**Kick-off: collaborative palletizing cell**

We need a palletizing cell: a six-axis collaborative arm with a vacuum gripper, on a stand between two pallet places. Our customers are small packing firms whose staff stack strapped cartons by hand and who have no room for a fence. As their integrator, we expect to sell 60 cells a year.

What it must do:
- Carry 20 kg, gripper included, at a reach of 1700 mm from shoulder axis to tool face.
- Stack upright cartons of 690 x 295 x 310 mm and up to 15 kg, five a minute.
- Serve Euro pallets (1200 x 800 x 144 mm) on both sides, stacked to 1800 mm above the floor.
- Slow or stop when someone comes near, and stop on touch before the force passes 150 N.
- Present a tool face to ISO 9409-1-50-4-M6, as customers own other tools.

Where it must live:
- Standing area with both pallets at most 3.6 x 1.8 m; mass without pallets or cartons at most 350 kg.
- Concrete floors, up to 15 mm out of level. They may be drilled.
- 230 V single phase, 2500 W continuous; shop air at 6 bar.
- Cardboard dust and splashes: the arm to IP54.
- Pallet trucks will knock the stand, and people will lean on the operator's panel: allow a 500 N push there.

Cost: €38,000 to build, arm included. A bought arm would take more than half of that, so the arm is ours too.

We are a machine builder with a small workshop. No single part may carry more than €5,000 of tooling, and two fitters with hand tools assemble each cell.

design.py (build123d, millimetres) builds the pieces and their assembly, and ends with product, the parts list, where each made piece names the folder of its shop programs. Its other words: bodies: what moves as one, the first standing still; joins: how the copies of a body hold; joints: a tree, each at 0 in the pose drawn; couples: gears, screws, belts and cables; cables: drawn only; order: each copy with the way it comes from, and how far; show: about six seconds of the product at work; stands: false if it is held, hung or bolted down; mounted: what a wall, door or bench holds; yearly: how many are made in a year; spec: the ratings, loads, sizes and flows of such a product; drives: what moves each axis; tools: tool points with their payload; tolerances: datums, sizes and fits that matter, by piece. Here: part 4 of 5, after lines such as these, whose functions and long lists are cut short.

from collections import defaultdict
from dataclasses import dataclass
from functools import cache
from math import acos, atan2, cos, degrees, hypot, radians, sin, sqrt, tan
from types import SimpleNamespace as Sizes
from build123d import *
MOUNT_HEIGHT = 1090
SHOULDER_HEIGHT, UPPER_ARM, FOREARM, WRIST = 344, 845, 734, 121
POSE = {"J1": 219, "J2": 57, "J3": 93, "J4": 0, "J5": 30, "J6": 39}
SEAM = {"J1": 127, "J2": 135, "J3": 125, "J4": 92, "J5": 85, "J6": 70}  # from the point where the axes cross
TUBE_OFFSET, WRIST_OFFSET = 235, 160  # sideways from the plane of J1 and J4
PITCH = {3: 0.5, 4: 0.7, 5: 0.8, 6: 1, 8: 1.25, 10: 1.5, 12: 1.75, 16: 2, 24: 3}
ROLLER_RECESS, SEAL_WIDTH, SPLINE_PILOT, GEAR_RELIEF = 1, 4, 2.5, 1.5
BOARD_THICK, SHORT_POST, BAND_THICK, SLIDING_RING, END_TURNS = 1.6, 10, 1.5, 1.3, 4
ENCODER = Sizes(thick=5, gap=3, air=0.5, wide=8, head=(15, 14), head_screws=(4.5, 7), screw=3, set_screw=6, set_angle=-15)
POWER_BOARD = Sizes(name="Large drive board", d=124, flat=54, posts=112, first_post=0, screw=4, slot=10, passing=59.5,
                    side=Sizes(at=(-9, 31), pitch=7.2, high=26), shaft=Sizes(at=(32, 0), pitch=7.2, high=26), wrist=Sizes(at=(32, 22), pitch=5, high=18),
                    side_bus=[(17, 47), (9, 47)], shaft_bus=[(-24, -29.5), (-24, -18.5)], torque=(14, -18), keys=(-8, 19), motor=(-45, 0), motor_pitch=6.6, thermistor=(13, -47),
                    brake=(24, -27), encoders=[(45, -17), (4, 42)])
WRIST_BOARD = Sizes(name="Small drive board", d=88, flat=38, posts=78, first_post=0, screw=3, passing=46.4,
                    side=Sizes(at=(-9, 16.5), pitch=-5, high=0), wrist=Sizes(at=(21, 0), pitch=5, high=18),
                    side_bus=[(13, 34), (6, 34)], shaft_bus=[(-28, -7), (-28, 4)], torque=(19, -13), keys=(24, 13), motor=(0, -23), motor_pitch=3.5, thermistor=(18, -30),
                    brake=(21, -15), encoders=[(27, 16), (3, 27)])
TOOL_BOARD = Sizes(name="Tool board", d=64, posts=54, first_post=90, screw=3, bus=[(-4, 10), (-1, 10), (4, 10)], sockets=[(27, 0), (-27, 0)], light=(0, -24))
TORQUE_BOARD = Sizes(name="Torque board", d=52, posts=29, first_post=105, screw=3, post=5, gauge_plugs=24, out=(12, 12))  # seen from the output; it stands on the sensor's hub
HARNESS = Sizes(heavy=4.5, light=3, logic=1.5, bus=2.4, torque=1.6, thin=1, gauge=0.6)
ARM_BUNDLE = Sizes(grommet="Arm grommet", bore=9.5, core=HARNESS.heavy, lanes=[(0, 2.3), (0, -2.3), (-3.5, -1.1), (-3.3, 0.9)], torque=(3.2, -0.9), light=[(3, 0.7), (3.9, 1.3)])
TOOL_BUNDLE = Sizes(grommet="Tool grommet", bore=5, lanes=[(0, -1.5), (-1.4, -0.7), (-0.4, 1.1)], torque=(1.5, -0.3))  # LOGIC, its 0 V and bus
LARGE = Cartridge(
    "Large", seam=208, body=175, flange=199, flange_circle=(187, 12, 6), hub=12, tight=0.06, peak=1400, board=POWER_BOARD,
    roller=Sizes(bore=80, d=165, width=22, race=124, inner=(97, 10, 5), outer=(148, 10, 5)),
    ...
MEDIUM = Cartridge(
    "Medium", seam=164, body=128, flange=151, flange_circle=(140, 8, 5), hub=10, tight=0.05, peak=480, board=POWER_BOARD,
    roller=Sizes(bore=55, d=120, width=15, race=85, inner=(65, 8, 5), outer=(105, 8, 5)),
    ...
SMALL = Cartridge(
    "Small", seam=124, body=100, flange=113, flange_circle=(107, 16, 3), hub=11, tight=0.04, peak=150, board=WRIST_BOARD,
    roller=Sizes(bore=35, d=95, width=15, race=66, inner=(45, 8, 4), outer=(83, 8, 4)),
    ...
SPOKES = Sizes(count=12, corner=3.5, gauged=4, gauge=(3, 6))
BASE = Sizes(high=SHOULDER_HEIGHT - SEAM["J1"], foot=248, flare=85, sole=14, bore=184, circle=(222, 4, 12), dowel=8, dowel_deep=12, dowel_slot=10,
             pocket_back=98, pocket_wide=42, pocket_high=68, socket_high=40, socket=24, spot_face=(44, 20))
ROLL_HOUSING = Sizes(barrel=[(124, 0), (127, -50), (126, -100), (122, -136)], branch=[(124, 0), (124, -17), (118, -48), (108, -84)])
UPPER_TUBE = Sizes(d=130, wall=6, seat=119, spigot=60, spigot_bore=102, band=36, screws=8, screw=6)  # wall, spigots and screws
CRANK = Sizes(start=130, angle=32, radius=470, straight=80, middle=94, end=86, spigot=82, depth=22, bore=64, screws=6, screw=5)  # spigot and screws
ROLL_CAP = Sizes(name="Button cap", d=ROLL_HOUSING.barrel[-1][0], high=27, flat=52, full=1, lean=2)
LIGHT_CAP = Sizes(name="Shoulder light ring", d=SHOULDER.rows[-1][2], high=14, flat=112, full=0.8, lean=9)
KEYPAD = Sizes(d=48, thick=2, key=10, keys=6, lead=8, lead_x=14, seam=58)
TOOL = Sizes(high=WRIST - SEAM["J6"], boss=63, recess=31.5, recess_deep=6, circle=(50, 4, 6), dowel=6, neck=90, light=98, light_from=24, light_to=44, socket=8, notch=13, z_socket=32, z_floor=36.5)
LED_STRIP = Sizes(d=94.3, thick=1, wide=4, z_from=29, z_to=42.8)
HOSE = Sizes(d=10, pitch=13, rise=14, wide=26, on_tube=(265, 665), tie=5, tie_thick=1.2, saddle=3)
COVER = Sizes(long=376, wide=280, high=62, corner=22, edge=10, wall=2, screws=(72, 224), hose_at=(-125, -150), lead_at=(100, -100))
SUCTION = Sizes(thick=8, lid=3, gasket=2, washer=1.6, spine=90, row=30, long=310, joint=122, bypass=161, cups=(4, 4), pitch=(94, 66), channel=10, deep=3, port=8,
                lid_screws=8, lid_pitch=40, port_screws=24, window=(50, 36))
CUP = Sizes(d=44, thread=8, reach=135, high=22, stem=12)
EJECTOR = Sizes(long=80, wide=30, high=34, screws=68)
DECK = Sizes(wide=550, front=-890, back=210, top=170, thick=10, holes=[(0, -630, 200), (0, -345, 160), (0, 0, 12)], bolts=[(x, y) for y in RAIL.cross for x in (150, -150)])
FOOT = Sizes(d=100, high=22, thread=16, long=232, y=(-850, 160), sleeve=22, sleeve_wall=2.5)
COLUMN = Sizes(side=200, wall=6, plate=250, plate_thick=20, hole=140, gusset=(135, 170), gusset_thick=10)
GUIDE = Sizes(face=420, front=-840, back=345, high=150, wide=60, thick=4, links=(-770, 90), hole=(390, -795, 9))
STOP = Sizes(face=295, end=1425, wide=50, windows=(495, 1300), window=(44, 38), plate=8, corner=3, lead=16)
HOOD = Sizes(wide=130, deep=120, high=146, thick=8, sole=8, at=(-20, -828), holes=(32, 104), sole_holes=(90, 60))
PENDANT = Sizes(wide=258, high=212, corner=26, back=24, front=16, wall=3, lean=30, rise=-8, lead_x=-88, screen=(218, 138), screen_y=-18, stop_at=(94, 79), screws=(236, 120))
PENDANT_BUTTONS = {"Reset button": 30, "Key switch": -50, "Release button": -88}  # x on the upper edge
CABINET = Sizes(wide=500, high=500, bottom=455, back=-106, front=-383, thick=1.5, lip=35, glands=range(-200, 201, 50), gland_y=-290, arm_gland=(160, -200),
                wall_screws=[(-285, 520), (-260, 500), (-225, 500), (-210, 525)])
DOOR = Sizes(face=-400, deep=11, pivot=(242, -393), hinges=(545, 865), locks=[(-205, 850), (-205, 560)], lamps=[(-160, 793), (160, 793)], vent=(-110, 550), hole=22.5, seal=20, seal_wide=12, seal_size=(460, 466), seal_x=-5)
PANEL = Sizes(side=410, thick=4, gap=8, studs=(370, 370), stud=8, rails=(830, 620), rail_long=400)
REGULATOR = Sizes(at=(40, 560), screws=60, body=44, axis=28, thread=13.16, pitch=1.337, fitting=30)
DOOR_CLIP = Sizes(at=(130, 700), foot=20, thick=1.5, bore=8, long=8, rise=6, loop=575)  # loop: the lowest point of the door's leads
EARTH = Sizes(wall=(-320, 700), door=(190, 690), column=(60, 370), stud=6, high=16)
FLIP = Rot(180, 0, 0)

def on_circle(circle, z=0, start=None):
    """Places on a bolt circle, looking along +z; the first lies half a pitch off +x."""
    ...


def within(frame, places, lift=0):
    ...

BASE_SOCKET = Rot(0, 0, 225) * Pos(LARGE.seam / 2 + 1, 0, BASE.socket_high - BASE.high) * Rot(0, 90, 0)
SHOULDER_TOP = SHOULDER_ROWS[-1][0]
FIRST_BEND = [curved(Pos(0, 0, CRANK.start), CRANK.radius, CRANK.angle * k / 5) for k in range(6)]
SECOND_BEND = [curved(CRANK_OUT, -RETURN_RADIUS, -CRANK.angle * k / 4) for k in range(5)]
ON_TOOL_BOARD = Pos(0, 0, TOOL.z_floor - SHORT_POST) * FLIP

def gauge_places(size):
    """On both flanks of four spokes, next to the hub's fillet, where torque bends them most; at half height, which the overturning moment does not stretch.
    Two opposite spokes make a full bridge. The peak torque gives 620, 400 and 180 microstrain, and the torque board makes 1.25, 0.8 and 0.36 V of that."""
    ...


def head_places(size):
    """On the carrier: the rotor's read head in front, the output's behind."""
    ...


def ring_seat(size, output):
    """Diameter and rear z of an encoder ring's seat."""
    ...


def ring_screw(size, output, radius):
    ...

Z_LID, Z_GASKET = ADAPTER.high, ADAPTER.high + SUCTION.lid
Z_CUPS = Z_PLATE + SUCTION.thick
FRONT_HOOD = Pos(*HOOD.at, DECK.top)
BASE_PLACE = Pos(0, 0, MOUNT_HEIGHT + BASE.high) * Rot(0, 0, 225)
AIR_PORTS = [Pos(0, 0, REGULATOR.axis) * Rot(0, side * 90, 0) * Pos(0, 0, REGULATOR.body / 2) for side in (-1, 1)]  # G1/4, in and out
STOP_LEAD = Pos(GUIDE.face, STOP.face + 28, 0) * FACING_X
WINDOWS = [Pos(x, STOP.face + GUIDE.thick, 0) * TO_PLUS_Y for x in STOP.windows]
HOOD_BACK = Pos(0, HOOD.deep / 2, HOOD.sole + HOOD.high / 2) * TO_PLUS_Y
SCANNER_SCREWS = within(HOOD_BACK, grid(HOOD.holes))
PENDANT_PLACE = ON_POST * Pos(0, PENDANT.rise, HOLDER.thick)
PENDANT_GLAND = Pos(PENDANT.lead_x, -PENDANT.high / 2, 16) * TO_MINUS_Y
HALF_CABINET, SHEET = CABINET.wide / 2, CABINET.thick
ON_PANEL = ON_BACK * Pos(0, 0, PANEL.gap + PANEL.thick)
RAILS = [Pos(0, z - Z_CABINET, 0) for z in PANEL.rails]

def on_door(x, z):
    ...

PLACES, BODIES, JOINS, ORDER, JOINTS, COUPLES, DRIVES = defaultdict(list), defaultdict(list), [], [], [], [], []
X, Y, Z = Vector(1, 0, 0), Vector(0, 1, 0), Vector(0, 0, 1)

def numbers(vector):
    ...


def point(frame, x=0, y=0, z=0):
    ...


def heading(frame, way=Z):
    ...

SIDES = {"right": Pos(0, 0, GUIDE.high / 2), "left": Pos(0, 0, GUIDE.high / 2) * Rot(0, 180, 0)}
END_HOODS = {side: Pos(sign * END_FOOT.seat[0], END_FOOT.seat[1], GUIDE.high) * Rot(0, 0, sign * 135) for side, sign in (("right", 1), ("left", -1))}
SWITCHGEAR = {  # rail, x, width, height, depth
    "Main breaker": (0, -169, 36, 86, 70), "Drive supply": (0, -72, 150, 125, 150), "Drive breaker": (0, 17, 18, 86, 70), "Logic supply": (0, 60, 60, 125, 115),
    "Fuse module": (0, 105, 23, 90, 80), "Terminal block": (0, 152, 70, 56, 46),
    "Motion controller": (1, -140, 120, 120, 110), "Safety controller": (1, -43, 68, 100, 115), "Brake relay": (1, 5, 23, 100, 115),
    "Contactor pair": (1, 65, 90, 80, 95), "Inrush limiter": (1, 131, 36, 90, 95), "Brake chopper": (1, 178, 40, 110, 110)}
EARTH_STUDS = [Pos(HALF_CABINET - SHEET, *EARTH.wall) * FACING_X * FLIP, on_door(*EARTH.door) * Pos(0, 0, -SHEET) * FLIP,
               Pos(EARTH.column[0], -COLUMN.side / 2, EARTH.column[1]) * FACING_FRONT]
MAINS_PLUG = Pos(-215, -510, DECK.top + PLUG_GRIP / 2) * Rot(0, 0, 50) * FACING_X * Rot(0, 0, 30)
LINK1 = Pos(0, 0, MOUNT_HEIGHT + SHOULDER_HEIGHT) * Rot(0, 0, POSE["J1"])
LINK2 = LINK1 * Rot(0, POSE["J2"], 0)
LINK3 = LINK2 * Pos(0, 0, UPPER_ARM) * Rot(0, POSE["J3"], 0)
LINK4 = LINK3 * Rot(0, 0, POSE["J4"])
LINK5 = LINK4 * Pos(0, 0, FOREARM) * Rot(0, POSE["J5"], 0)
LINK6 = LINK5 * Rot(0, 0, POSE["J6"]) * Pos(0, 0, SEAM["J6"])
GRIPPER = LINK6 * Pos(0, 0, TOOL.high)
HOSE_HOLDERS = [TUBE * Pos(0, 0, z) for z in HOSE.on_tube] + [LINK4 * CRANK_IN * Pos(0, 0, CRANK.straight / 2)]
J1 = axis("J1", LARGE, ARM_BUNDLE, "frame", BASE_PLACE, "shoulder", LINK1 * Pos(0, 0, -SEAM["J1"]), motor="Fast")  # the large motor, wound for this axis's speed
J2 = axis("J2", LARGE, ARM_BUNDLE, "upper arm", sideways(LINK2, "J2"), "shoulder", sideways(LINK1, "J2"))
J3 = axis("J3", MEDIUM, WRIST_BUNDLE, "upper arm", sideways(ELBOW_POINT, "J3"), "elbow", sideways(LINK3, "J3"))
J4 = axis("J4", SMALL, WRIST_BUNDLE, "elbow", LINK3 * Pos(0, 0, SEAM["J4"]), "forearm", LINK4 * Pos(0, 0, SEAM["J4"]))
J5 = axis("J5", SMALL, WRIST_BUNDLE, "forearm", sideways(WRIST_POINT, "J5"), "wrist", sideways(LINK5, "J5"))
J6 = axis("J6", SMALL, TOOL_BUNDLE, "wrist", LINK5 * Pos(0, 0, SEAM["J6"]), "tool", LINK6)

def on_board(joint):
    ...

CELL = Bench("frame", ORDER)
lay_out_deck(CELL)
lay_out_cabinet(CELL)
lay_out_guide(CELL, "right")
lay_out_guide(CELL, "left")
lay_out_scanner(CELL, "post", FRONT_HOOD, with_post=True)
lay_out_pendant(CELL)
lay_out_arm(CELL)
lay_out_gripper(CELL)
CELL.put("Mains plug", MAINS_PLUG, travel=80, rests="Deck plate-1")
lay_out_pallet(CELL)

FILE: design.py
# ================================================================ Cables and hoses
# Supply rails:
#   230 V 16 A   mains plug > gland > main breaker > both supplies; earth > terminal block > both supplies, and studs on cabinet, door and column
#   48 V 32 A    (60 A for a second) drive supply > drive breaker > contactor pair > inrush limiter > base socket > 6 mm2 pair > the boards of J1, J2 and J3;
#                the contactors close on 10 A: the limiter's 4.7 ohm fill the boards' 2.7 mF, and are bridged after 0.1 s, before the drives are enabled;
#                the brake chopper, behind the limiter, burns what the motors feed back when they lower or stop
#   48 V 15 A    fuse F1 on the board of J3 > 2.5 mm2 pair > the boards of J4, J5 and J6
#   24 V 10 A    logic supply > fuse module, 4 A a channel: 1 controllers and contactor coils; 2 pendant, lamps, fan, scanners, pallet sensors; 3 LOGIC; 4 SAFE
#   LOGIC 24 V   fuse module > base socket > harness > the six drive boards (0.3 A in all) and the tool board (1.5 A for each socket); each board makes its 3.3 V from it
#   SAFE 24 V    brake relay > harness > fuse F2 and switch Q8 of each drive board > its brake (2.3 A in all) and the 12 V of its gate drivers
# Both 24 V rails return in the 48 V pair's minus, which is never switched, and by a link between the two supplies; between J6 and the tool board, LOGIC has a 0 V core of its own.
# Plugs of each joint's own drive board: motor on J11 (large board 30 A, 55 A for half a second, or 38 A and 69 A for the base's fast winding; small 10 A and 14 A), its thermistor on J12,
#   brake on J4 between Q8 and Q7, rotor encoder on J7, output encoder on J8, the torque board on J9, shoulder light or keypad on J3.
# Torque board: the gauges of four spokes on J1 to J4, and an amplifier for each processor. One count is 0.9, 0.5 or 0.35 N m; a blow of 150 N at full reach is 280 counts in J1.
# Tool board, the last node on the CAN bus, with its terminator: each socket has 24 V, 0 V, three switched outputs and three inputs.
#   Each ejector has a socket of its own: supply valve on output 1, release valve on output 2, vacuum switch on input 1. The flange's light is on J4.
# Stop circuit: the stop button reaches the safety controller on two channels. The drives slow down, then it drops both contactors and the brake relay:
#   the motors lose 48 V and gate drive, and the brakes close, on a rail that no turning motor can feed. In each joint a second processor watches torque, speed
#   and position, and cuts brake and gate drive by Q8. A brake's coil runs down against 39 V, in 12 to 32 ms. The supply valves are open without current, so the vacuum stays.
# Scanners: their three pairs of channels call a protective stop. The contactors stay closed, the second processors watch the standstill, and work resumes by itself,
#   at collaborative speed at first, when all fields have been clear for 3 s. Reset, on the pendant, only acknowledges the stop button or a fault: it is taken
#   from within a field and moves nothing; brakes and contactors follow if all fields are clear within 20 s.
# Release, to free someone without 48 V: key switch and guarded release button, in series on two channels, close the brake relay alone. Only the one joint chosen on the screen
#   opens its brake, after its bridge has shorted the motor's windings: J2 then sinks at 2 degrees a second under the rated load. At 5, its second processor closes the brake.
# Air: 6 bar > regulator > twin fitting > two hoses > two ejectors > channels of the suction plate > eight cups each; 16 cups lift 870 N at 0.6 bar of vacuum.
# A harness is threaded as a finished, tested set: the end that passes a shaft has single bullet contacts (3.5 or 2 mm) and flat plugs of 8 x 2 at most, which go first.
# Its cores wind round one another for a full turn each way, in a PTFE liner; that takes under 1 mm of the slack between the grommets, 160 to 221 apart.
# Leads are drawn up to the bare boards, without their plugs, and the signal cores of one plug as one run
# The outside hoses have slack for the palletizing moves, not for two full turns of an axis: the joints' safe position limits are set to them on site.
CABLES = []
BLACK, GREY, BLUE, ORANGE, RED, GREEN_YELLOW = "black rubber", "#8d9092 plastic", "#1f62c8 plastic", "#f08a3c plastic", "red plastic", "green plastic"
LEAD, BEND, LOOP = 2, 3.1, 7  # signal leads that don't move; bend radius, and height of the corner over a grommet, in diameters


def cable(d, finish, *runs):
    """Runs of (body, frame, corners): one cable along all corners, each rounded to the bend radius, or less where its neighbours are too close."""
    corners = [(body, point(frame, *corner)) for body, frame, spots in runs for corner in spots]
    legs = [b - a for (_, a), (_, b) in zip(corners, corners[1:])]
    turns = [0, *(tan(radians(a.get_angle(b)) / 2) for a, b in zip(legs, legs[1:])), 0]
    room = [leg.length / max(a + b, 0.001) for leg, a, b in zip(legs, turns, turns[1:])]
    through = [(*corners[0], legs[0])]
    for k, (body, corner) in enumerate(corners[1:-1]):
        reach = turns[k + 1] * min(room[k], room[k + 1], BEND * d)
        through += [(body, corner - legs[k].normalized() * reach, legs[k]), (body, corner + legs[k + 1].normalized() * reach, legs[k + 1])]
    through.append((*corners[-1], legs[-1]))
    through = [b for a, b in zip([None] + through, through) if not a or (a[1] - b[1]).length > 1]
    CABLES.append({"d": d, "finish": finish, "through": [[body, numbers(at), numbers(way.normalized())] for body, at, way in through]})


def slack_cable(d, finish, *runs):
    """The same for a cable or hose that hangs in free curves through its points."""
    spots = [(body, point(frame, *spot)) for body, frame, run in runs for spot in run]
    legs = [b - a for (_, a), (_, b) in zip(spots, spots[1:])]
    ways = [a / a.length ** 3 + b / b.length ** 3 for a, b in zip(legs[:1] + legs, legs + legs[-1:])]
    CABLES.append({"d": d, "finish": finish, "through": [[body, numbers(at), numbers(way.normalized())] for (body, at), way in zip(spots, ways)]})


def backward(runs):
    return [(body, frame, spots[::-1]) for body, frame, spots in runs[::-1]]


def on_stand(*spots):
    return "frame", Pos(), spots


def up_the_tube(joint, lane, spots, height, reach):
    """From spots over the drive board, by a corner at that height, through both grommets and on as far as z = reach."""
    size, (x, y) = joint.size, lane
    return [(joint.case, on_board(joint) * Pos(0, 0, BOARD_THICK), [*spots, (x, y, height), (x, y, size.z_board - size.z_brake)]),
            (joint.output, joint.turning, [(x, -y, size.z_boss), (x, -y, reach)])]


def from_flat_plug(joint, plug, d, lane, reach):
    return up_the_tube(joint, lane, [(*plug, d / 2)], LOOP * d, reach)


def through_shaft(joint, reach=40):
    """The harness's four runs from a drive board to the joint's output."""
    board, bundle = joint.size.board, joint.bundle
    plug = board.shaft if bundle is ARM_BUNDLE else board.wrist
    (x, y), over = plug.at, plug.high + BEND * bundle.core
    pair = [up_the_tube(joint, lane, [(x, y + side * plug.pitch / 2, z) for z in (0, over)], over, reach) for lane, side in zip(bundle.lanes, (1, -1))]
    return pair + [from_flat_plug(joint, *run, reach) for run in zip(board.shaft_bus, (HARNESS.logic, HARNESS.bus), bundle.lanes[2:])]


def over_the_edge(joint):
    """The same from a drive board round its flat, toward the motor."""
    board = joint.size.board
    plug, (x, y) = board.side, board.side.at
    heights = (0, plug.high + BEND * HARNESS.heavy) if plug.high else (HARNESS.light / 2,)
    starts = [[(x + side * plug.pitch / 2, y, z) for z in heights] for side in (1, -1)] + [[(*at, HARNESS.bus / 2)] for at in board.side_bus]
    return [[(joint.case, on_board(joint) * Pos(0, 0, BOARD_THICK), [*spots, *[(spots[0][0], board.passing, z) for z in (spots[-1][2], -18)]])] for spots in starts]


def beside_motor(joint, *ends):
    """And on between motor and housing, where they may leave one behind the other at some z."""
    size = joint.size
    y = -max(size.board.passing, size.motor.case / 2 + 3)
    return [[run, (joint.case, joint.fixed, [(run[2][0][0], y, height) for height in (size.z_brake - 4, *(z - 4 * k for z in ends))])] for k, (run,) in enumerate(over_the_edge(joint))]


def harness(core, starts, ends, between=([],) * 4):
    for d, finish, start, middle, end in zip((core, core, HARNESS.logic, HARNESS.bus), (RED, BLACK, ORANGE, GREY), starts, between, ends):
        cable(d, finish, *start, *middle, *backward(end))

def wire_motor(joint):
    """Three phases lie side by side in the sleeve, and the thermistor's lead in the gap beside two of them."""
    size, board, core = joint.size, joint.size.board, joint.size.leads.core
    lead = lambda d, finish, *spots: cable(d, finish, (joint.case, on_board(joint), spots))
    winding, brake = size.z_board - size.z_stator + size.motor.length, size.z_board - size.z_brake + size.brake.width
    for k, lane in enumerate(within(Pos(0, -size.leads.at), on_circle((1.2 * core, 3), 0, 150)), -1):
        (x, y, _), pin = lane.position, (board.motor[0] + k * board.motor_pitch, board.motor[1])
        if board is POWER_BOARD:
            over = board.shaft.high + (BEND + (k == 0)) * core
            lead(core, ORANGE, (x, y, winding), (x, y, over), (*pin, over), (*pin, BOARD_THICK))
        else:
            lead(core, ORANGE, (x, y, winding), (x, y, brake + core), (*pin, 0))
    y, clear = 0.85 * core - size.leads.at, brake + 5
    lead(HARNESS.thin, GREY, (0, y, winding), (0, y, clear), (*board.thermistor, clear), (*board.thermistor, 0))
    lead(LEAD, BLACK, (*board.brake, brake), (*board.brake, 0))
    for head, plug in zip(head_places(size), board.encoders):
        place = Pos(0, 0, -SHORT_POST) * FLIP * head
        side = min((-1, 1), key=lambda side: (point(place, y=side) - Vector(plug)).length)
        edge = point(place, 0, side * ENCODER.head[1] / 2, LEAD / 2)
        lead(LEAD, GREY, tuple(edge), (*plug, edge.Z), (*plug, 0))


def wire_sensor(joint):
    size, d, top = joint.size, HARNESS.torque, joint.size.z_torque + BOARD_THICK
    for place in gauge_places(size):
        for k, finish in enumerate((RED, GREY)):
            pad = point(place, k - 0.5, 0, HARNESS.gauge) + Z * SPOKES.gauge[1] / 2
            turn = pad + heading(place) * k * HARNESS.gauge
            plug = turn + heading(place, X) * (TORQUE_BOARD.gauge_plugs - pad.dot(heading(place, X)))
            cable(HARNESS.gauge, finish, (joint.output, joint.turning, [tuple(pad), (turn.X, turn.Y, size.sensor.high + 4), (plug.X, plug.Y, top + HARNESS.gauge / 2)]))
    cable(d, GREY, *from_flat_plug(joint, size.board.torque, d, joint.bundle.torque, top + LOOP * d), (joint.output, joint.turning, [(*TORQUE_BOARD.out, top + d / 2)]))


def wire_arm():
    z_socket = BASE_SOCKET.position.Z
    socket = [[("frame", BASE_PLACE * BASE_SOCKET, [(-rise, 0, -10), (-rise, 0, -21)]), ("frame", BASE_PLACE, [(run[2][0][0], -POWER_BOARD.passing, z_socket + rise)])]
              for rise, (run,) in zip((-5, 0, 4, 7), over_the_edge(J1))]
    harness(HARNESS.heavy, socket, [[(body, frame, spots[:-1])] for (body, frame, spots), in over_the_edge(J1)])
    harness(HARNESS.heavy, through_shaft(J1), through_shaft(J2), [[("shoulder", LINK1, [(x, 0, -50), (x, -50, 0)])] for x in (5, 0, -4, -7)])
    harness(HARNESS.heavy, beside_motor(J2, SEAM["J2"] - TUBE_OFFSET), beside_motor(J3, SEAM["J3"] - TUBE_OFFSET + 12))
    harness(HARNESS.light, through_shaft(J3), beside_motor(J4, 12 - SEAM["J4"]))
    harness(HARNESS.light, through_shaft(J4, 25), beside_motor(J5, SEAM["J5"] - WRIST_OFFSET), [[("forearm", LINK4, [tuple(point(place, x)) for place in FIRST_BEND[1:] + SECOND_BEND])] for x in (4, 0, -3, -6)])
    harness(HARNESS.light, through_shaft(J5, SEAM["J5"] - SMALL.motor.case / 2 - 3), beside_motor(J6))
    for joint in (J1, J2, J3, J4, J5, J6):
        wire_motor(joint)
        wire_sensor(joint)
    for lane, y, finish in zip(ARM_BUNDLE.light, (-1.1, 1.1), (BLACK, ORANGE)):
        cable(HARNESS.thin, finish, *from_flat_plug(J2, (POWER_BOARD.keys[0], POWER_BOARD.keys[1] + y), HARNESS.thin, lane, 30), ("shoulder", J2.turning, [(y, -8, 50)]),
              ("shoulder", LINK1 * SHOULDER_TOP, [(-40, 3 * y, -30), (-40, 3 * y, LIGHT_CAP.high - 6)]))
    pad = SMALL.z_board - ROLL_HOUSING.barrel[-1][1] + ROLL_CAP.high
    cable(LEAD, GREY, ("wrist", on_board(J6), [(KEYPAD.lead_x, 0, pad), (KEYPAD.lead_x, 0, pad - 9), (*WRIST_BOARD.keys, BOARD_THICK + LEAD / 2)]))


def wire_tool():
    board, z_hole = LINK6 * ON_TOOL_BOARD, ON_TOOL_BOARD.position.Z - TOOL.z_socket
    (x, y), bus = WRIST_BOARD.shaft_bus
    for plug, end, d, lane, finish in zip(((x, y), (x, y + 2), bus), TOOL_BOARD.bus, (HARNESS.logic, HARNESS.logic, HARNESS.bus), TOOL_BUNDLE.lanes, (ORANGE, BLACK, GREY)):
        over = BOARD_THICK + d / 2
        cable(d, finish, *from_flat_plug(J6, plug, d, lane, ON_TOOL_BOARD.position.Z - over), ("tool", board, [(*end, over)]))
    y_strip, z_strip = 1 - LED_STRIP.d / 2, ON_TOOL_BOARD.position.Z - LED_STRIP.z_to + LED_STRIP.wide
    for x, finish in ((-0.6, BLACK), (0.6, ORANGE)):
        cable(1, finish, ("tool", board, [(x, TOOL_BOARD.light[1], 0), (x, TOOL_BOARD.light[1], z_hole), (x, y_strip, z_hole), (x, y_strip, z_strip)]))
    z_socket, z_ejector = TOOL.z_socket - TOOL.high, Z_CUPS + 20
    for side, plug, x in zip((1, -1), TOOL_BOARD.sockets, COVER.lead_at):
        cable(3, BLACK, ("tool", board, [(*plug, -1.5), (side * (TOOL.neck / 2 - 7), 0, z_hole)]))
        flank = side * (SUCTION.pitch[1] - EJECTOR.wide / 2)
        cable(4, BLACK, ("tool", GRIPPER, [(side * (TOOL.neck / 2 + 10), 0, z_socket), (x, 0, z_socket), (x, 0, z_ejector), (side * 14, 0, z_ejector), (side * 14, flank, z_ejector)]))


def lay_hoses():
    (y, z), x, mouth = REGULATOR.at, COLUMN.side / 2 + REGULATOR.axis, REGULATOR.body / 2 + REGULATOR.fitting
    slack_cable(HOSE.d, BLUE, on_stand((x, y - mouth + 14, z), (x, y - mouth - 6, z), (x + 30, y - mouth - 35, z - 80), (170, 60, 430), (235, 150, 345), (225, 225, 220), (115, 262, 130), (20, 330, 20), (-10, 460, 5)))
    for k, side in enumerate((-1, 1)):
        shift, entry, row = side * HOSE.pitch / 2, COVER.hose_at[k], side * SUCTION.pitch[1]
        eye = lambda d: [(-d / 2 - HOSE.rise, shift, along) for along in (-12, 12)]
        slack_cable(HOSE.d, BLUE,
                    on_stand((x + shift, y + mouth - 14, z), (x + shift, y + mouth + 6, z), (x + 6 + shift, y + mouth + 42, z + 50), (150 + shift, 115, 720), (175 + shift, 75, 880), (232 + shift, 115, 945), (228 + shift, 155, 1008), (120, 195, 1055 + shift), (5, 240 + shift, 1100), (-25, 275 + shift, 1230)),
                    ("shoulder", LINK1, [(-135, -165 + shift, -125), (-280, -150 + shift, -62), (-170, -200 + shift, 55)]),
                    ("upper arm", LINK2, [(-140, shift - TUBE_OFFSET, 55), (-100, shift - TUBE_OFFSET, 165)]),
                    *[("upper arm", place, eye(UPPER_TUBE.d)) for place in HOSE_HOLDERS[:2]],
                    ("upper arm", LINK2, [(-100, shift - 190, UPPER_ARM - 30)]),
                    ("elbow", LINK3, [(-98, shift - 125, -35), (-100, shift - 75, 90)]),
                    ("forearm", LINK4, [(-70, shift - 45, 280)]), ("forearm", HOSE_HOLDERS[2], eye(CRANK.middle)),
                    ("forearm", LINK4, [(-38, shift - 200, 520), (40, shift - 215, 590), (88, shift - 175, 690)]),
                    ("wrist", LINK5, [(100, -70, 62 + shift), (92, 30, 78 + shift), (20, 88, 52 + shift), (-62, 66, 18 + shift)]),
                    ("tool", GRIPPER, [(entry + 20 - 30 * k, 45, -128), (entry - 10 - 55 * k, 20, -85), (entry, 0, Z_LID - 14), (entry, 0, Z_LID + 6), (entry + 8, row / 2 + side * 20, Z_CUPS + 22), (-48, row, Z_CUPS + 20), (-28, row, Z_CUPS + 20)]))


def terminal(piece, side, along=0, turn=26, deep=25):
    """A terminal on top of (side 1) or under (side -1) a unit in the cabinet, and the point where its wire turns."""
    rail, x, _, high, _ = SWITCHGEAR[piece]
    return [tuple(point(ON_PANEL * RAILS[rail], x + along, side * (high / 2 + out), deep)) for out in (0, turn)]


def from_gland(k, piece, along=0):
    x, y = CABINET.glands[k], CABINET.gland_y
    return [*terminal(piece, -1, along), (x, y + 20, CABINET.bottom + 60), (x, y, CABINET.bottom + 12), (x, y, CABINET.bottom - 4), (x, y, CABINET.bottom - 28)]


def branch(k, d, finish, piece, along=0):
    """Cores that leave a cable's sheath just inside its gland."""
    slack_cable(d, finish, on_stand(*from_gland(k, piece, along)[:-2]))


def coil(x, y, z, d, turns, rise, start=0):
    return [tuple(point(Pos(x, y, z + rise * k / 6) * Rot(0, 0, start + 60 * k), d / 2 + 6 * (k // 6 % 2))) for k in range(round(6 * turns) + 1)]


def wire_door():
    """The leads of lamps and fan hang in a loop beside the hinges, long enough for the door's whole swing, and rise from it through a clip on the door."""
    units = [(DOOR.lamps[0], 33.5, (-40, 65, -25)), (DOOR.lamps[1], 33.5, (4, 35, -35)), (DOOR.vent, 48, (-45, 30, -25))]  # place, depth, and the way out of the clip
    for k, ((at, deep, onward), lane) in enumerate(zip(units, on_circle((3.8, 3), 0, 90))):
        u, v, _ = lane.position
        u, v, side = -u, v - SHEET - DOOR_CLIP.rise, 1 if at[0] < DOOR_CLIP.at[0] else -1
        x = DOOR_CLIP.at[0] + 20 + 6 * k
        slack_cable(3, BLACK, on_stand(*terminal("Terminal block", -1, 10 * k), (x + 8, -235, 730), (x + 4, -290, DOOR_CLIP.loop + 60), (x, -335, DOOR_CLIP.loop + 12 * k)),
                    ("door", on_door(*DOOR_CLIP.at), [(2 * u + 6, -55, 2 * v), (u, -DOOR_CLIP.long, v), (u, DOOR_CLIP.long, v), onward]),
                    ("door", on_door(*at), [(22 * side, -10, -deep - 26), (0, 0, -deep - 10), (0, 0, -deep)]))


def wire_supplies():
    """An earth lead for each supply's case, the link between their minus terminals, and LOGIC's lead to the arm's cable"""
    for piece, along, earth, turn in (("Logic supply", 0, -25, 36), ("Drive supply", -35, -15, 46)):
        (start, _), (end, corner) = terminal("Terminal block", 1, earth), terminal(piece, 1, along, turn)
        cable(4, GREEN_YELLOW, on_stand(start, (*start[:2], corner[2]), corner, end))
    front_row = 55
    cable(4, BLACK, on_stand(*terminal("Logic supply", -1, deep=front_row), *terminal("Drive supply", -1, 55, deep=front_row)[::-1]))
    (x, y), z = CABINET.arm_gland, CABINET.bottom
    slack_cable(3, ORANGE, on_stand(*terminal("Fuse module", -1, deep=front_row), (105, -215, 700), (110, -236, 650), (130, -224, 575), (x, y, z + 36), (x, y, z + 12)))


def wire_stand():
    deck = DECK.top + 5
    for d, a, b in ((4, ("Main breaker", 1, 8), ("Drive supply", 1, -50)), (4, ("Drive supply", 1, 50), ("Logic supply", 1, -15)), (4, ("Logic supply", 1, 15), ("Fuse module", 1)),
                    (8, ("Drive supply", -1, 30), ("Drive breaker", -1, -4)), (8, ("Drive breaker", -1, 4), ("Contactor pair", 1, 25)), (8, ("Contactor pair", -1), ("Inrush limiter", -1, -10)),
                    (8, ("Inrush limiter", 1, -5), ("Brake chopper", 1, 5)),
                    (4, ("Fuse module", -1, 7), ("Terminal block", -1, -10)), (4, ("Fuse module", -1, -7), ("Safety controller", 1, 5)), (4, ("Fuse module", -1), ("Brake relay", 1, 6)),
                    (4, ("Safety controller", 1, -20), ("Motion controller", 1)), (4, ("Safety controller", 1, 16), ("Brake relay", 1, -6)), (4, ("Safety controller", -1, 28), ("Contactor pair", -1, -30))):
        cable(d, BLACK, on_stand(*terminal(*a), *terminal(*b)[::-1]))
    wire_door()
    mains = from_gland(1, "Main breaker")
    slack_cable(9, GREY, on_stand(*mains[:2], (-200, -250, 690), *mains[2:], (-110, -270, 280), (-70, -235, deck + 30), (-110, -225, deck + 4), (-170, -250, deck + 1), (-245, -380, deck), (-250, -500, deck + 14)), ("frame", MAINS_PLUG, [(0, 0, -20), (0, 0, 0)]))
    slack_cable(4, GREEN_YELLOW, on_stand(*terminal("Terminal block", -1, -25), (60, -290, 720), (-120, -295, 620), mains[3]))  # the mains cable's own earth core, out of its sheath
    (x, y), z = CABINET.arm_gland, CABINET.bottom
    for d, finish, piece, along in ((9, BLACK, "Inrush limiter", 10), (4, GREY, "Brake relay", 0), (4, GREY, "Motion controller", 20)):
        slack_cable(d, finish, on_stand(*terminal(piece, -1, along), (x, y, z + 36), (x, y, z + 12)))
    branch(2, 4, GREY, "Motion controller")
    slack_cable(14, BLACK, on_stand((x, y, z + 12), (x, y, z - 4), (x, y, z - 40), (x, -145, 350), (x, -80, 410), (140, -60, 700), (125, 80, 900), (70, 200, 1030)),
                ("frame", BASE_PLACE * BASE_SOCKET, [(14, 0, 90), (0, 0, 50), (0, 0, 36)]))
    slack_cable(5, BLACK, on_stand(*from_gland(7, "Motion controller", -20), (200, -270, 260), (235, -240, deck + 6), (290, -235, deck), (340, -190, 100), (345, 20, 50), (345, 300, 30), (380, 470, 3), (520, 900, 3)))  # signals to the conveyor
    lead = [tuple(point(PENDANT_GLAND, 0, y, z)) for y, z in ((0, 36), (0, 20), (0, -8), (-2, -22), (3, -45))]
    slack_cable(6, BLACK, on_stand(*from_gland(2, "Safety controller", -26), (-70, -330, 260), *coil(-10, -590, deck + 2, 235, 2, 8, 70), (-110, -640, 260), (-85, -785, 490), (-112, -895, 720)), ("frame", PENDANT_PLACE, lead))
    scanner = lambda place: ("frame", place * HOOD_BACK, [(0, 0, 24), (0, 0, 8), (0, 0, -HOOD.thick)])
    slack_cable(6, BLACK, on_stand(*from_gland(4, "Safety controller"), (50, -330, 260), *coil(190, -570, deck, 160, 1.2, 7, 120), (70, -690, deck + 50)), scanner(FRONT_HOOD))
    for scanner_gland, sensor_gland, side, sign in ((5, 8, "right", 1), (3, 0, "left", -1)):
        y, behind, (near, far) = STOP_LEAD.position.Y, STOP.face + 42, within(SIDES[side], WINDOWS)
        over_deck = lambda y: [(sign * 205, y, deck + 8), (sign * 285, y, deck), (sign * 345, y + 30, 110)]
        in_guide = lambda z: [(385, -120, z), (385, y - 50, z), (GUIDE.face - 8, y, z), (GUIDE.face + 10, y, z)]
        slack_cable(6, GREY, on_stand(*from_gland(scanner_gland, "Safety controller", 14 * sign), (sign * 100, -280, 260), *over_deck(-250)),
                    ("frame", SIDES[side], in_guide(-2) + [(x + along, behind, -14) for x in STOP.windows for along in (-25, 25)]), on_stand((sign * 1350, 395, 120), (sign * 1362, 405, 160), (sign * 1415, 385, 220)), scanner(END_HOODS[side]))
        to_guide = [(130, -400, 260), (150, -600, deck + 16), (285, -700, deck), (340, -680, 110), (385, -580, 78)] if side == "right" else [(-165, -275, 260), *over_deck(-260)]
        slack_cable(4, GREY, on_stand(*from_gland(sensor_gland, "Motion controller", 40 * sign), *to_guide),
                    ("frame", SIDES[side], in_guide(3.2)), ("frame", near, [(-30, 0, 36), (-12, 0, 34), (-10, 0, 25)]))
        cable(3, BLACK, ("frame", near, [(10, 0, 25), (10, 0, 36)]), ("frame", far, [(-10, 0, 36), (-10, 0, 25)]))
    wall_lug, door_lug, column_lug = [(body, stud, [(0, 0, EARTH.high + 14), (0, 0, EARTH.high)]) for body, stud in zip(("frame", "door", "frame"), EARTH_STUDS)]
    cable(4, GREEN_YELLOW, on_stand(*terminal("Terminal block", -1, 30)), wall_lug)
    slack_cable(4, GREEN_YELLOW, *backward([wall_lug]), on_stand((200, -325, 640)), door_lug)
    bond = from_gland(6, "Terminal block", 25)
    slack_cable(4, GREEN_YELLOW, on_stand(*bond[:2], (130, -270, 710), *bond[2:], (85, -240, 375)), column_lug)
    x, y, z = *PENDANT.stop_at, PENDANT.back / 2
    cable(3, BLACK, ("frame", PENDANT_PLACE, [(x, y - 12, z), (x, 0, z), (PENDANT.lead_x + 12, -70, z), lead[3]]))  # the stop button's own cores in the pendant's cable
    for x in PENDANT_BUTTONS.values():
        for side, finish in ((-1.5, BLACK), (1.5, ORANGE)):
            cable(1.5, finish, ("frame", PENDANT_PLACE, [(x + side, PENDANT.high / 2 - 18, z + 2), (x + side, 40, z), (PENDANT.lead_x + 4 + side, -70, z), lead[3]]))
    slack_cable(6, ORANGE, on_stand(*coil(70, -245, CABINET.bottom + CABINET.high + 3.2, 235, 5, 6.2)))  # a spare network cable, lying loose


wire_arm()
wire_tool()
lay_hoses()
wire_stand()
wire_supplies()


def reach_to(bearing, radius, z, twist, roll=0):
    """Joint values that, without roll, hold the tool plumb with the flange at that bearing, radius and height; a roll of J4 tilts it."""
    rise = z + WRIST - MOUNT_HEIGHT - SHOULDER_HEIGHT
    span = hypot(radius, rise)
    elbow = degrees(acos((span ** 2 - UPPER_ARM ** 2 - FOREARM ** 2) / (2 * UPPER_ARM * FOREARM)))
    shoulder = degrees(atan2(radius, rise) - acos((span ** 2 + UPPER_ARM ** 2 - FOREARM ** 2) / (2 * UPPER_ARM * span)))
    angles = {"J1": bearing, "J2": shoulder, "J3": elbow, "J4": roll, "J5": 180 - shoulder - elbow, "J6": bearing - 180 + twist}
    return {name: round(angle - POSE[name], 1) for name, angle in angles.items()}


SHOW = [{"move": reach_to(*goal), "seconds": seconds} for goal, seconds in (
    ((219, 1000, 1650, 0), 0.8), ((150, 1050, 1750, 90, 15), 0.9), ((90, 1150, 1250, 270), 1.1), ((40, 1050, 1650, 180, -15), 0.9),
    ((-15, 900, 1200, 0), 1.3), ((-15, 900, 620, 0), 1), ((-15, 1000, 1650, 0), 1))] + [{"move": dict.fromkeys(POSE, 0), "seconds": 2.4}]


# ================================================================ Pieces
STEEL, ALLOY_STEEL, ALUMINIUM, CAST = "mild steel S235", "alloy steel 42CrMo4", "aluminium 6061-T6", "aluminium A356"
ANTHRACITE, LIGHT_GREY, SLATE, WHITE = "#41464d paint", "#d8dadd paint", "#4c5464 paint", "#dedfe3 paint"


def made(folder, material, finish, **more):
    return {"folder": folder, "material": material, "finish": finish, **more}


def bought(name, finish=None, grams=None, **more):
    return {"bought": name, **({"finish": finish, "grams": grams} if finish else {}), **more}


def male(d, length, pitch=None, top=0):
    return {"male": True, "d": d, "pitch": pitch or PITCH[d], "from": [0, 0, top], "to": [0, 0, top - length]}


def female(d, place, depth, pitch=None):
    return {"male": False, "d": d, "pitch": pitch or PITCH[d], "from": numbers(place.position), "to": numbers(point(place, z=-depth))}


def roller_threads(size):
    return [female(size.roller.inner[2], place, size.roller.width) for place in on_circle(size.roller.inner, -ROLLER_RECESS)]


def ring_threads(size, output):
    return [female(ENCODER.screw, ring_screw(size, output, size.ring / 2), (size.ring - ring_seat(size, output)[0]) / 2)]


def spacer_threads(d, length, stud):
    return [male(d, stud), female(d, Pos(0, 0, length), min(6, length - 1))]


def copies(name, piece):
    return [place * piece for place in PLACES[name]]


PIECES = {
    "Side rail": made("side_rail", STEEL, ANTHRACITE),
    "Cross member": made("cross_member", STEEL, ANTHRACITE),
    "Deck end": made("deck_end", STEEL, ANTHRACITE),
    "Deck plate": made("deck_plate", STEEL, ANTHRACITE),
    "Column": made("column", STEEL, ANTHRACITE),
    "Gusset": made("gusset", STEEL, ANTHRACITE),
    "Column plate": made("column_plate", STEEL, ANTHRACITE),
    "Hatch cover": made("hatch_cover", STEEL, ANTHRACITE),
    "Guide link": made("guide_link", STEEL, ANTHRACITE),
    "Side guide": made("side_guide", STEEL, ANTHRACITE),
    "Rear stop": made("rear_stop", STEEL, ANTHRACITE),
    "Stop plate": made("stop_plate", STEEL, ANTHRACITE),
    "Corner plate": made("corner_plate", STEEL, ANTHRACITE),
    "End plate": made("end_plate", STEEL, ANTHRACITE),
    "Stop gusset": made("stop_gusset", STEEL, ANTHRACITE),
    "End finger": made("end_finger", STEEL, ANTHRACITE),
    "Hood sole": made("hood_sole", STEEL, ANTHRACITE),
    "Scanner hood": made("scanner_hood", STEEL, ANTHRACITE),
    "Hood roof": made("hood_roof", STEEL, ANTHRACITE),
    "Post": made("post", STEEL, ANTHRACITE),
    "Pendant holder": made("pendant_holder", STEEL, ANTHRACITE),
    "Cabinet hanger": made("cabinet_hanger", STEEL, ANTHRACITE),
    "Guide cap": made("guide_cap", STEEL, ANTHRACITE),
    "Foot sleeve": made("foot_sleeve", STEEL, ANTHRACITE),
    "End web": made("end_web", STEEL, ANTHRACITE),
    "Cabinet body": made("cabinet_body", "steel DC01", LIGHT_GREY),
    "Cabinet floor": made("cabinet_floor", "steel DC01", LIGHT_GREY),
    "Cabinet roof": made("cabinet_roof", "steel DC01", LIGHT_GREY),
    "Cabinet door": made("cabinet_door", "steel DC01", LIGHT_GREY),
    "Mounting panel": made("mounting_panel", "galvanised steel DX51D", "zinc steel"),
    "Door seal": made("door_seal", "foam", "black rubber"),
    "Pendant front": made("pendant_front", "PA12", "#1e2025 plastic"),
    "Pendant back": made("pendant_back", "PA12", "#4a4f58 plastic"),
    "Base": made("base", CAST, WHITE),
    "Shoulder": made("shoulder", CAST, SLATE),
    "Lower housing": made("lower_housing", CAST, SLATE),
    "Upper housing": made("upper_housing", CAST, SLATE),
    "Elbow": made("elbow", CAST, SLATE),
    "Forearm": made("forearm", CAST, SLATE),
    "Pitch housing": made("pitch_housing", CAST, SLATE),
    "Roll housing": made("roll_housing", CAST, SLATE),
    "Upper tube": made("upper_tube", "aluminium 6063-T6", WHITE),
    "Lower arm cap": made("lower_arm_cap", "PA12", SLATE),
    "Upper arm cap": made("upper_arm_cap", "PA12", SLATE),
    "Elbow cap": made("elbow_cap", "PA12", SLATE),
    "Wrist cap": made("wrist_cap", "PA12", SLATE),
    "Tube band": made("tube_band", "rubber NBR", "#d9dade rubber"),
    "Button cap": made("button_cap", "PA12", SLATE),
    "Shoulder light ring": made("shoulder_light_ring", "resin", "white plastic"),
    "Shoulder lid": made("shoulder_lid", "PA12", "#8b9098 paint"),
    "Tool flange": made("tool_flange", ALUMINIUM, "aluminium"),
    "Flange light ring": made("flange_light_ring", "resin", "white plastic"),
    "Tube hose holder": made("tube_hose_holder", "PA12", "black plastic"),
    "Forearm hose holder": made("forearm_hose_holder", "PA12", "black plastic"),
    "Gripper adapter": made("gripper_adapter", ALUMINIUM, "aluminium"),
    "Suction plate": made("suction_plate", ALUMINIUM, "aluminium"),
    "Suction gasket": made("suction_gasket", "rubber NBR", "black rubber"),
    "Suction lid": made("suction_lid", "aluminium 5052-H32", "aluminium"),
    "Gripper cover": made("gripper_cover", "PA12", "#e8443f paint"),
    "Large drive board": made("large_drive_board", "FR4", "green plastic"),
    "Small drive board": made("small_drive_board", "FR4", "green plastic"),
    "Tool board": made("tool_board", "FR4", "green plastic"),
    "Torque board": made("torque_board", "FR4", "green plastic"),
    "Heat block": made("heat_block", ALUMINIUM, "aluminium"),
    "Thermal pad": bought("thermal putty pad 26 x 40 x 2.4, 3 W/mK, insulating, self-adhesive", "grey rubber", 6, material="silicone"),
    "Large gear housing": made("large_gear_housing", ALUMINIUM, "aluminium"),
    "Large motor housing": made("large_motor_housing", ALUMINIUM, "aluminium"),
    "Large end shield": made("large_end_shield", ALUMINIUM, "aluminium"),
    "Large rotor shaft": made("large_rotor_shaft", ALLOY_STEEL, "steel"),
    "Large output hub": made("large_output_hub", ALLOY_STEEL, "steel"),
    "Large torque sensor": made("large_torque_sensor", ALLOY_STEEL, "steel"),
    "Large cable tube": made("large_cable_tube", ALLOY_STEEL, "steel"),
    "Large carrier": made("large_carrier", ALUMINIUM, "aluminium"),
    "Large seam band": made("large_seam_band", "rubber NBR", "#464d5b rubber"),
    "Large sliding ring": made("large_sliding_ring", "felt", "grey felt"),
    "Large circular spline": bought("high-torque cup strain wave gear set size 50, 160:1", "steel", 1750),
    "Large flexspline": bought("high-torque cup strain wave gear set size 50, 160:1", "steel", 520),
    "Large wave generator": bought("high-torque cup strain wave gear set size 50, 160:1", "steel", 930),
    "Large roller outer ring": bought("sealed crossed roller bearing RU124X 80x165x22", "steel", 1480),
    "Large ball outer ring": bought("ball bearing 6808 40x52x7", "steel", 22),
    "Large roller inner ring": bought("sealed crossed roller bearing RU124X 80x165x22", "steel", 1130, threads=roller_threads(LARGE)),
    "Large ball inner ring": bought("ball bearing 6808 40x52x7", "steel", 11),
    "Large stator": bought("frameless servo motor 130x44, 48 V 1300 W 6 Nm, with thermistor", "copper", 1950),
    "Large magnet rotor": bought("frameless servo motor 130x44, 48 V 1300 W 6 Nm, with thermistor", "blackened steel", 1020),
    "Fast stator": bought("frameless servo motor 130x44, 48 V 1700 W 6 Nm, fast winding, with thermistor", "copper", 1950),
    "Fast magnet rotor": bought("frameless servo motor 130x44, 48 V 1700 W 6 Nm, fast winding, with thermistor", "blackened steel", 1020),
    "Large brake body": bought("spring-applied brake 7 Nm 24 V 12 W", "blackened steel", 720),
    "Large brake disc": bought("spring-applied brake 7 Nm 24 V 12 W", "steel", 80),
    "Large shaft seal": bought("shaft seal NBR 40x50x4", "black rubber", 4, material="rubber NBR"),
    "Large tube seal": bought("shaft seal NBR 24x32x4", "black rubber", 2, material="rubber NBR"),
    "Large friction shim": bought("diamond-coated friction shim 0.15 mm for a 97 mm bolt circle", "steel", 5),
    "Large wave washer": bought("wave washer for a 52 mm bearing seat, 2.8 high, 147 N at 2", "blackened steel", 2.1, material="spring steel", flexible=True),
    "Large bearing shim": bought("shim ring 48 x 52, 0.2 to 0.35 thick in steps of 0.025", "steel", 0.5),
    "Large tube liner": bought("PTFE sleeving for an 18 mm bore, 218 long", "white plastic", 37, material="PTFE"),
    "Large tube outer ring": bought("sealed ball bearing 6704 20x27x4", "steel", 4.3),
    "Large tube inner ring": bought("sealed ball bearing 6704 20x27x4", "steel", 1.6),
    "Large rotor encoder ring": bought("magnetic encoder ring 56 mm on a hub, 17 bit", "blackened steel", 38, threads=ring_threads(LARGE, output=False)),
    "Large output encoder ring": bought("magnetic encoder ring 56 mm on a hub, 20 bit", "blackened steel", 58, threads=ring_threads(LARGE, output=True)),
    "Large encoder head": bought("absolute encoder read head for a 56 mm ring, multiturn without a battery, 3.3 V", "green plastic", 3),
    "Medium gear housing": made("medium_gear_housing", ALUMINIUM, "aluminium"),
    "Medium motor housing": made("medium_motor_housing", ALUMINIUM, "aluminium"),
    "Medium end shield": made("medium_end_shield", ALUMINIUM, "aluminium"),
    "Medium rotor shaft": made("medium_rotor_shaft", ALLOY_STEEL, "steel"),
    "Medium output hub": made("medium_output_hub", ALLOY_STEEL, "steel"),
    "Medium torque sensor": made("medium_torque_sensor", ALLOY_STEEL, "steel"),
    "Medium cable tube": made("medium_cable_tube", ALLOY_STEEL, "steel"),
    "Medium carrier": made("medium_carrier", ALUMINIUM, "aluminium"),
    "Medium seam band": made("medium_seam_band", "rubber NBR", "#464d5b rubber"),
    "Medium sliding ring": made("medium_sliding_ring", "felt", "grey felt"),
    "Medium circular spline": bought("high-torque cup strain wave gear set size 32, 160:1", "steel", 450),
    "Medium flexspline": bought("high-torque cup strain wave gear set size 32, 160:1", "steel", 160),
    "Medium wave generator": bought("high-torque cup strain wave gear set size 32, 160:1", "steel", 280),
    "Medium roller outer ring": bought("sealed crossed roller bearing RU85 55x120x15", "steel", 620),
    "Medium ball outer ring": bought("BEARING 6805"),
    "Medium roller inner ring": bought("sealed crossed roller bearing RU85 55x120x15", "steel", 380, threads=roller_threads(MEDIUM)),
    "Medium ball inner ring": bought("BEARING 6805"),
    "Medium stator": bought("frameless servo motor 85x36, 48 V 700 W 2.5 Nm, with thermistor", "copper", 720),
    "Medium magnet rotor": bought("frameless servo motor 85x36, 48 V 700 W 2.5 Nm, with thermistor", "blackened steel", 260),
    "Medium brake body": bought("spring-applied brake 3 Nm 24 V 10 W", "blackened steel", 480),
    "Medium brake disc": bought("spring-applied brake 3 Nm 24 V 10 W", "steel", 45),
    "Medium shaft seal": bought("shaft seal NBR 25x35x4", "black rubber", 4, material="rubber NBR"),
    "Medium tube seal": bought("shaft seal NBR 17x25x4", "black rubber", 2, material="rubber NBR"),
    "Medium friction shim": bought("diamond-coated friction shim 0.15 mm for a 65 mm bolt circle", "steel", 3),
    "Medium wave washer": bought("wave washer for a 37 mm bearing seat, 2.8 high, 118 N at 2", "blackened steel", 1.3, material="spring steel", flexible=True),
    "Medium bearing shim": bought("shim ring 33 x 37, 0.2 to 0.35 thick in steps of 0.025", "steel", 0.3),
    "Medium tube liner": bought("PTFE sleeving for a 13 mm bore, 180 long", "white plastic", 7.7, material="PTFE"),
    "Medium tube outer ring": bought("sealed ball bearing 6702 15x21x4", "steel", 2.6),
    "Medium tube inner ring": bought("sealed ball bearing 6702 15x21x4", "steel", 1),
    "Medium rotor encoder ring": bought("magnetic encoder ring 41 mm on a hub, 17 bit", "blackened steel", 26, threads=ring_threads(MEDIUM, output=False)),
    "Medium output encoder ring": bought("magnetic encoder ring 41 mm on a hub, 20 bit", "blackened steel", 32, threads=ring_threads(MEDIUM, output=True)),
    "Medium encoder head": bought("absolute encoder read head for a 41 mm ring, multiturn without a battery, 3.3 V", "green plastic", 3),
    "Small gear housing": made("small_gear_housing", ALUMINIUM, "aluminium"),
    "Small motor housing": made("small_motor_housing", ALUMINIUM, "aluminium"),
    "Small end shield": made("small_end_shield", ALUMINIUM, "aluminium"),
    "Small rotor shaft": made("small_rotor_shaft", ALLOY_STEEL, "steel"),
    "Small output hub": made("small_output_hub", ALLOY_STEEL, "steel"),
    "Small torque sensor": made("small_torque_sensor", ALLOY_STEEL, "steel"),
    "Small cable tube": made("small_cable_tube", ALLOY_STEEL, "steel"),
    "Small carrier": made("small_carrier", ALUMINIUM, "aluminium"),
    "Small seam band": made("small_seam_band", "rubber NBR", "#464d5b rubber"),
    "Small sliding ring": made("small_sliding_ring", "felt", "grey felt"),
    "Small circular spline": bought("high-torque cup strain wave gear set size 25, 100:1", "steel", 190),
    "Small flexspline": bought("high-torque cup strain wave gear set size 25, 100:1", "steel", 85),
    "Small wave generator": bought("high-torque cup strain wave gear set size 25, 100:1", "steel", 145),
    "Small roller outer ring": bought("sealed crossed roller bearing RU66 35x95x15", "steel", 370),
    "Small ball outer ring": bought("BEARING 6804"),
    "Small roller inner ring": bought("sealed crossed roller bearing RU66 35x95x15", "steel", 250, threads=roller_threads(SMALL)),
    "Small ball inner ring": bought("BEARING 6804"),
    "Small stator": bought("frameless servo motor 60x23, 48 V 240 W 0.75 Nm, with thermistor", "copper", 220),
    "Small magnet rotor": bought("frameless servo motor 60x23, 48 V 240 W 0.75 Nm, with thermistor", "blackened steel", 65),
    "Small brake body": bought("spring-applied brake 1 Nm 24 V 7 W", "blackened steel", 180),
    "Small brake disc": bought("spring-applied brake 1 Nm 24 V 7 W", "steel", 20),
    "Small shaft seal": bought("shaft seal NBR 20x28x4", "black rubber", 4, material="rubber NBR"),

    "Small tube seal": bought("shaft seal NBR 13x20x4", "black rubber", 2, material="rubber NBR"),
    "Small friction shim": bought("diamond-coated friction shim 0.15 mm for a 45 mm bolt circle", "steel", 2),
    "Small wave washer": bought("wave washer for a 32 mm bearing seat, 2.8 high, 120 N at 2", "blackened steel", 1, material="spring steel", flexible=True),
    "Small bearing shim": bought("shim ring 28 x 32, 0.2 to 0.35 thick in steps of 0.025", "steel", 0.3),
    "Small tube liner": bought("PTFE sleeving for a 10 mm bore, 156 long", "white plastic", 2.5, material="PTFE"),
    "Small tube outer ring": bought("sealed ball bearing 6701 12x18x4", "steel", 2.3),
    "Small tube inner ring": bought("sealed ball bearing 6701 12x18x4", "steel", 0.8),
    "Small rotor encoder ring": bought("magnetic encoder ring 36 mm on a hub, 17 bit", "blackened steel", 22, threads=ring_threads(SMALL, output=False)),
    "Small output encoder ring": bought("magnetic encoder ring 36 mm on a hub, 20 bit", "blackened steel", 26, threads=ring_threads(SMALL, output=True)),
    "Small encoder head": bought("absolute encoder read head for a 36 mm ring, multiturn without a battery, 3.3 V", "green plastic", 3),
    "Strain gauge": bought("foil strain gauge 350 ohm, 1 mm grid, with its leads and cover", "#c8862c plastic", 0.05),
    "Arm grommet": bought("slit grommet sleeve 15 x 9.5", "black rubber", 0.7, material="silicone"),
    "Wrist grommet": bought("slit grommet sleeve 15 x 7", "black rubber", 0.9, material="silicone"),
    "Tool grommet": bought("slit grommet sleeve 15 x 5", "black rubber", 1, material="silicone"),
    "Harness tie": bought("cable tie 2.5 x 100", "black plastic", 0.2, material="PA6", flexible=True),
    "Spacer M4x28": bought("hexagon spacer M4x28, male-female", "aluminium", 4.2, threads=spacer_threads(4, 28, 6)),
    "Spacer M4x10": bought("hexagon spacer M4x10, male-female", "aluminium", 1.6, threads=spacer_threads(4, 10, 8)),
    "Spacer M3x23": bought("hexagon spacer M3x23, male-female", "aluminium", 1.6, threads=spacer_threads(3, 23, 6)),
    "Spacer M3x10": bought("hexagon spacer M3x10, male-female", "aluminium", 0.7, threads=spacer_threads(3, 10, 8)),
    "Spacer M3x5": bought("hexagon spacer M3x5, male-female", "aluminium", 0.4, threads=spacer_threads(3, 5, 6)),
    "O-ring 176": bought("ORING 176x2"),
    "O-ring 94": bought("ORING 94x2"),
    "O-ring 102": bought("ORING 102x2"),
    "O-ring 130": bought("ORING 130x2"),
    "O-ring 12": bought("ORING 12x2"),
    "O-ring 132x1.5": bought("ORING 132x1.5"),
    "O-ring 136x1.5": bought("ORING 136x1.5"),
    "O-ring 86x1.5": bought("ORING 86x1.5"),
    "O-ring 94x1.5": bought("ORING 94x1.5"),
    "O-ring 67x1": bought("ORING 67x1"),
    "O-ring 74x1": bought("ORING 74x1"),
    "LED ring": bought("LED ring module 90 mm, 24 V 2 W", "white plastic", 12),
    "Keypad": bought("membrane keypad, 6 keys", "#30343c plastic", 8),
    "Base socket": bought("hybrid panel socket M24, 48 V 60 A and bus", "chrome", 90, threads=[male(BASE.socket, 10, 1.5)]),
    "Tool socket": bought("panel socket M8, 8 pins, 24 V 1.5 A", "chrome", 6, threads=[male(TOOL.socket, 7, 1)]),
    "Base dowel": bought("ISO2338 8x20"),
    "Base washer": bought("ISO7089 M12"),
    "Tool dowel": bought("ISO2338 6x12"),
    "Seam dowel": bought("ISO2338 4x10"),
    "Flange dowel": bought("ISO2338 3x10"),
    "Tube tie": bought("cable tie 5 x 450", "black plastic", 3, material="PA6", flexible=True),
    "Forearm tie": bought("cable tie 5 x 360", "black plastic", 2, material="PA6", flexible=True),
    "Ejector": bought("vacuum ejector 160 L/min with normally open supply valve, release valve and vacuum switch, 24 V 3 W", "black plastic", 110),
    "Cup stem": bought("suction cup stem M8 with sealing ring and check valve", "aluminium", 22, threads=[male(CUP.thread, 5)]),
    "Suction cup": bought("bellows suction cup 44 mm", "#5f6b2a rubber", 8, material="rubber NBR"),
    "Carton": bought("carton 690 x 295 x 310", "#c9a276 paint", 6000, material="card", prop=True),
    "Levelling foot": bought("levelling foot 100 mm, M16x200", "black plastic", 160),
    "Foot stem": bought("levelling foot 100 mm, M16x200", "zinc steel", 340, threads=[male(FOOT.thread, 200, top=FOOT.long)]),
    "Foot nut": bought("ISO4032 M16"),
    "Scanner body": bought("safety laser scanner 24 V 8 W", "#f0c818 paint", 1200, threads=[female(5, place, 9) for place in within(Pos(), SCANNER_SCREWS, -HOOD.thick)]),
    "Scanner window": bought("safety laser scanner 24 V 8 W", "black plastic", 200),
    "Pallet sensor": bought("photoelectric sensor 24 V", "#d9dde2 plastic", 60),
    "Touch panel": bought("touch panel computer 10.1 inch, 24 V 10 W", "#7cc3e6 plastic", 420),
    "Stop button": bought("emergency stop button 16 mm, 2 NC, 24 V", "#e0404a plastic", 15, threads=[male(16, 14, 1)]),
    "Stop contacts": bought("emergency stop button 16 mm, 2 NC, 24 V", "black plastic", 20, threads=[female(16, Pos(0, 0, -3), 10, 1)]),
    "Ready lamp": bought("pilot lamp 22 mm, blue, 24 V", "#38b4ff plastic", 15, threads=[male(22, 18, 1)]),
    "Ready lamp block": bought("pilot lamp 22 mm, blue, 24 V", "black plastic", 20, threads=[female(22, Pos(0, 0, -3), 10, 1)]),
    "Stop lamp": bought("pilot lamp 22 mm, dark blue, 24 V", "#3238b8 plastic", 15, threads=[male(22, 18, 1)]),
    "Stop lamp block": bought("pilot lamp 22 mm, dark blue, 24 V", "black plastic", 20, threads=[female(22, Pos(0, 0, -3), 10, 1)]),
    "Reset button": bought("push button 12 mm, blue, 1 NO, 24 V", "#3238b8 plastic", 6, threads=[male(12, 18, 1)]),
    "Release button": bought("push button 12 mm with a guard collar, black, 2 NO, 24 V", "black plastic", 7, threads=[male(12, 18, 1)]),
    "Key switch": bought("key switch 12 mm, 2 NO, 24 V", "chrome", 14, threads=[male(12, 18, 1)]),
    "Button nut": bought("lock nut M12x1", "zinc steel", 1, threads=[female(12, Pos(0, 0, 3), 3, 1)]),
    "Hinge pin": bought("weld-on hinge 50 mm", LIGHT_GREY, 22, material=STEEL),
    "Hinge socket": bought("weld-on hinge 50 mm", LIGHT_GREY, 18, material=STEEL),
    "Lock housing": bought("quarter-turn cam lock 22 mm", "#c4c6c9 plastic", 25, threads=[male(22, 15, 1.5)]),
    "Lock cam": bought("quarter-turn cam lock 22 mm", "zinc steel", 18),
    "Lock spindle": bought("quarter-turn cam lock 22 mm", "blackened steel", 30),
    "Lock nut": bought("lock nut M22x1.5", "zinc steel", 9, threads=[female(22, Pos(0, 0, 5), 5, 1.5)]),
    "Filter fan": bought("filter fan 92 mm, 24 V 3 W", "#cfd0d3 plastic", 220, material="ABS"),
    "Outlet filter": bought("outlet filter 92 mm", "#cfd0d3 plastic", 70, material="ABS"),
    "Cable gland": bought("GLAND M16"),
    "Gland nut": bought("gland lock nut M16x1.5", "black plastic", 2, threads=[female(16, Pos(0, 0, 5), 5, 1.5)]),
    "Arm gland": bought("cable gland M25x1.5", "black plastic", 20, threads=[male(25, 8, 1.5)]),
    "Arm gland nut": bought("gland lock nut M25x1.5", "black plastic", 3, threads=[female(25, Pos(0, 0, 5), 5, 1.5)]),
    "Panel stud": bought("weld-on stud M8 with a collar 8 high", "zinc steel", 18, material=STEEL, threads=[male(PANEL.stud, 14, top=PANEL.gap + 14)]),
    "Panel nut": bought("ISO4032 M8"),
    "DIN rail": bought("DIN rail 35x7.5, 400 long", "zinc steel", 130),
    "Main breaker": bought("main switch and circuit breaker, 2 poles, 230 V 16 A", "white plastic", 230),
    "Drive supply": bought("power supply 230 V to 48 V 40 A, 60 A peak, with its own fan", "aluminium", 3200),
    "Drive breaker": bought("circuit breaker 60 V DC 32 A, curve C", "white plastic", 120),
    "Logic supply": bought("power supply 230 V to 24 V 10 A", "aluminium", 800),
    "Fuse module": bought("electronic fuse module 24 V, four channels of 4 A", "grey plastic", 110),
    "Terminal block": bought("terminal block set with earth terminals, 60 A", "grey plastic", 220),
    "Motion controller": bought("robot motion controller 24 V 40 W", "black paint", 1100),
    "Safety controller": bought("safety controller, two channels, 24 V", "#f0c818 plastic", 400),
    "Brake relay": bought("safety relay, two guided contacts in series, 24 V 6 A", "#f0c818 plastic", 180),
    "Contactor pair": bought("two safety contactors in series, 48 V 63 A, coils 24 V", "grey plastic", 900),
    "Inrush limiter": bought("inrush current limiter 48 V DC 63 A, 4.7 ohm with a timed bypass", "grey plastic", 250),
    "Brake chopper": bought("brake chopper 52 V with resistor and thermal cut-out", "aluminium", 600),
    "Pendant screw": bought("TAPPING 2.9x13"),
    "Air regulator": bought("air filter and regulator G1/4 with shut-off and gauge, 6 bar", "#7c8794 paint", 300, threads=[female(REGULATOR.thread, port, 11, REGULATOR.pitch) for port in AIR_PORTS]),
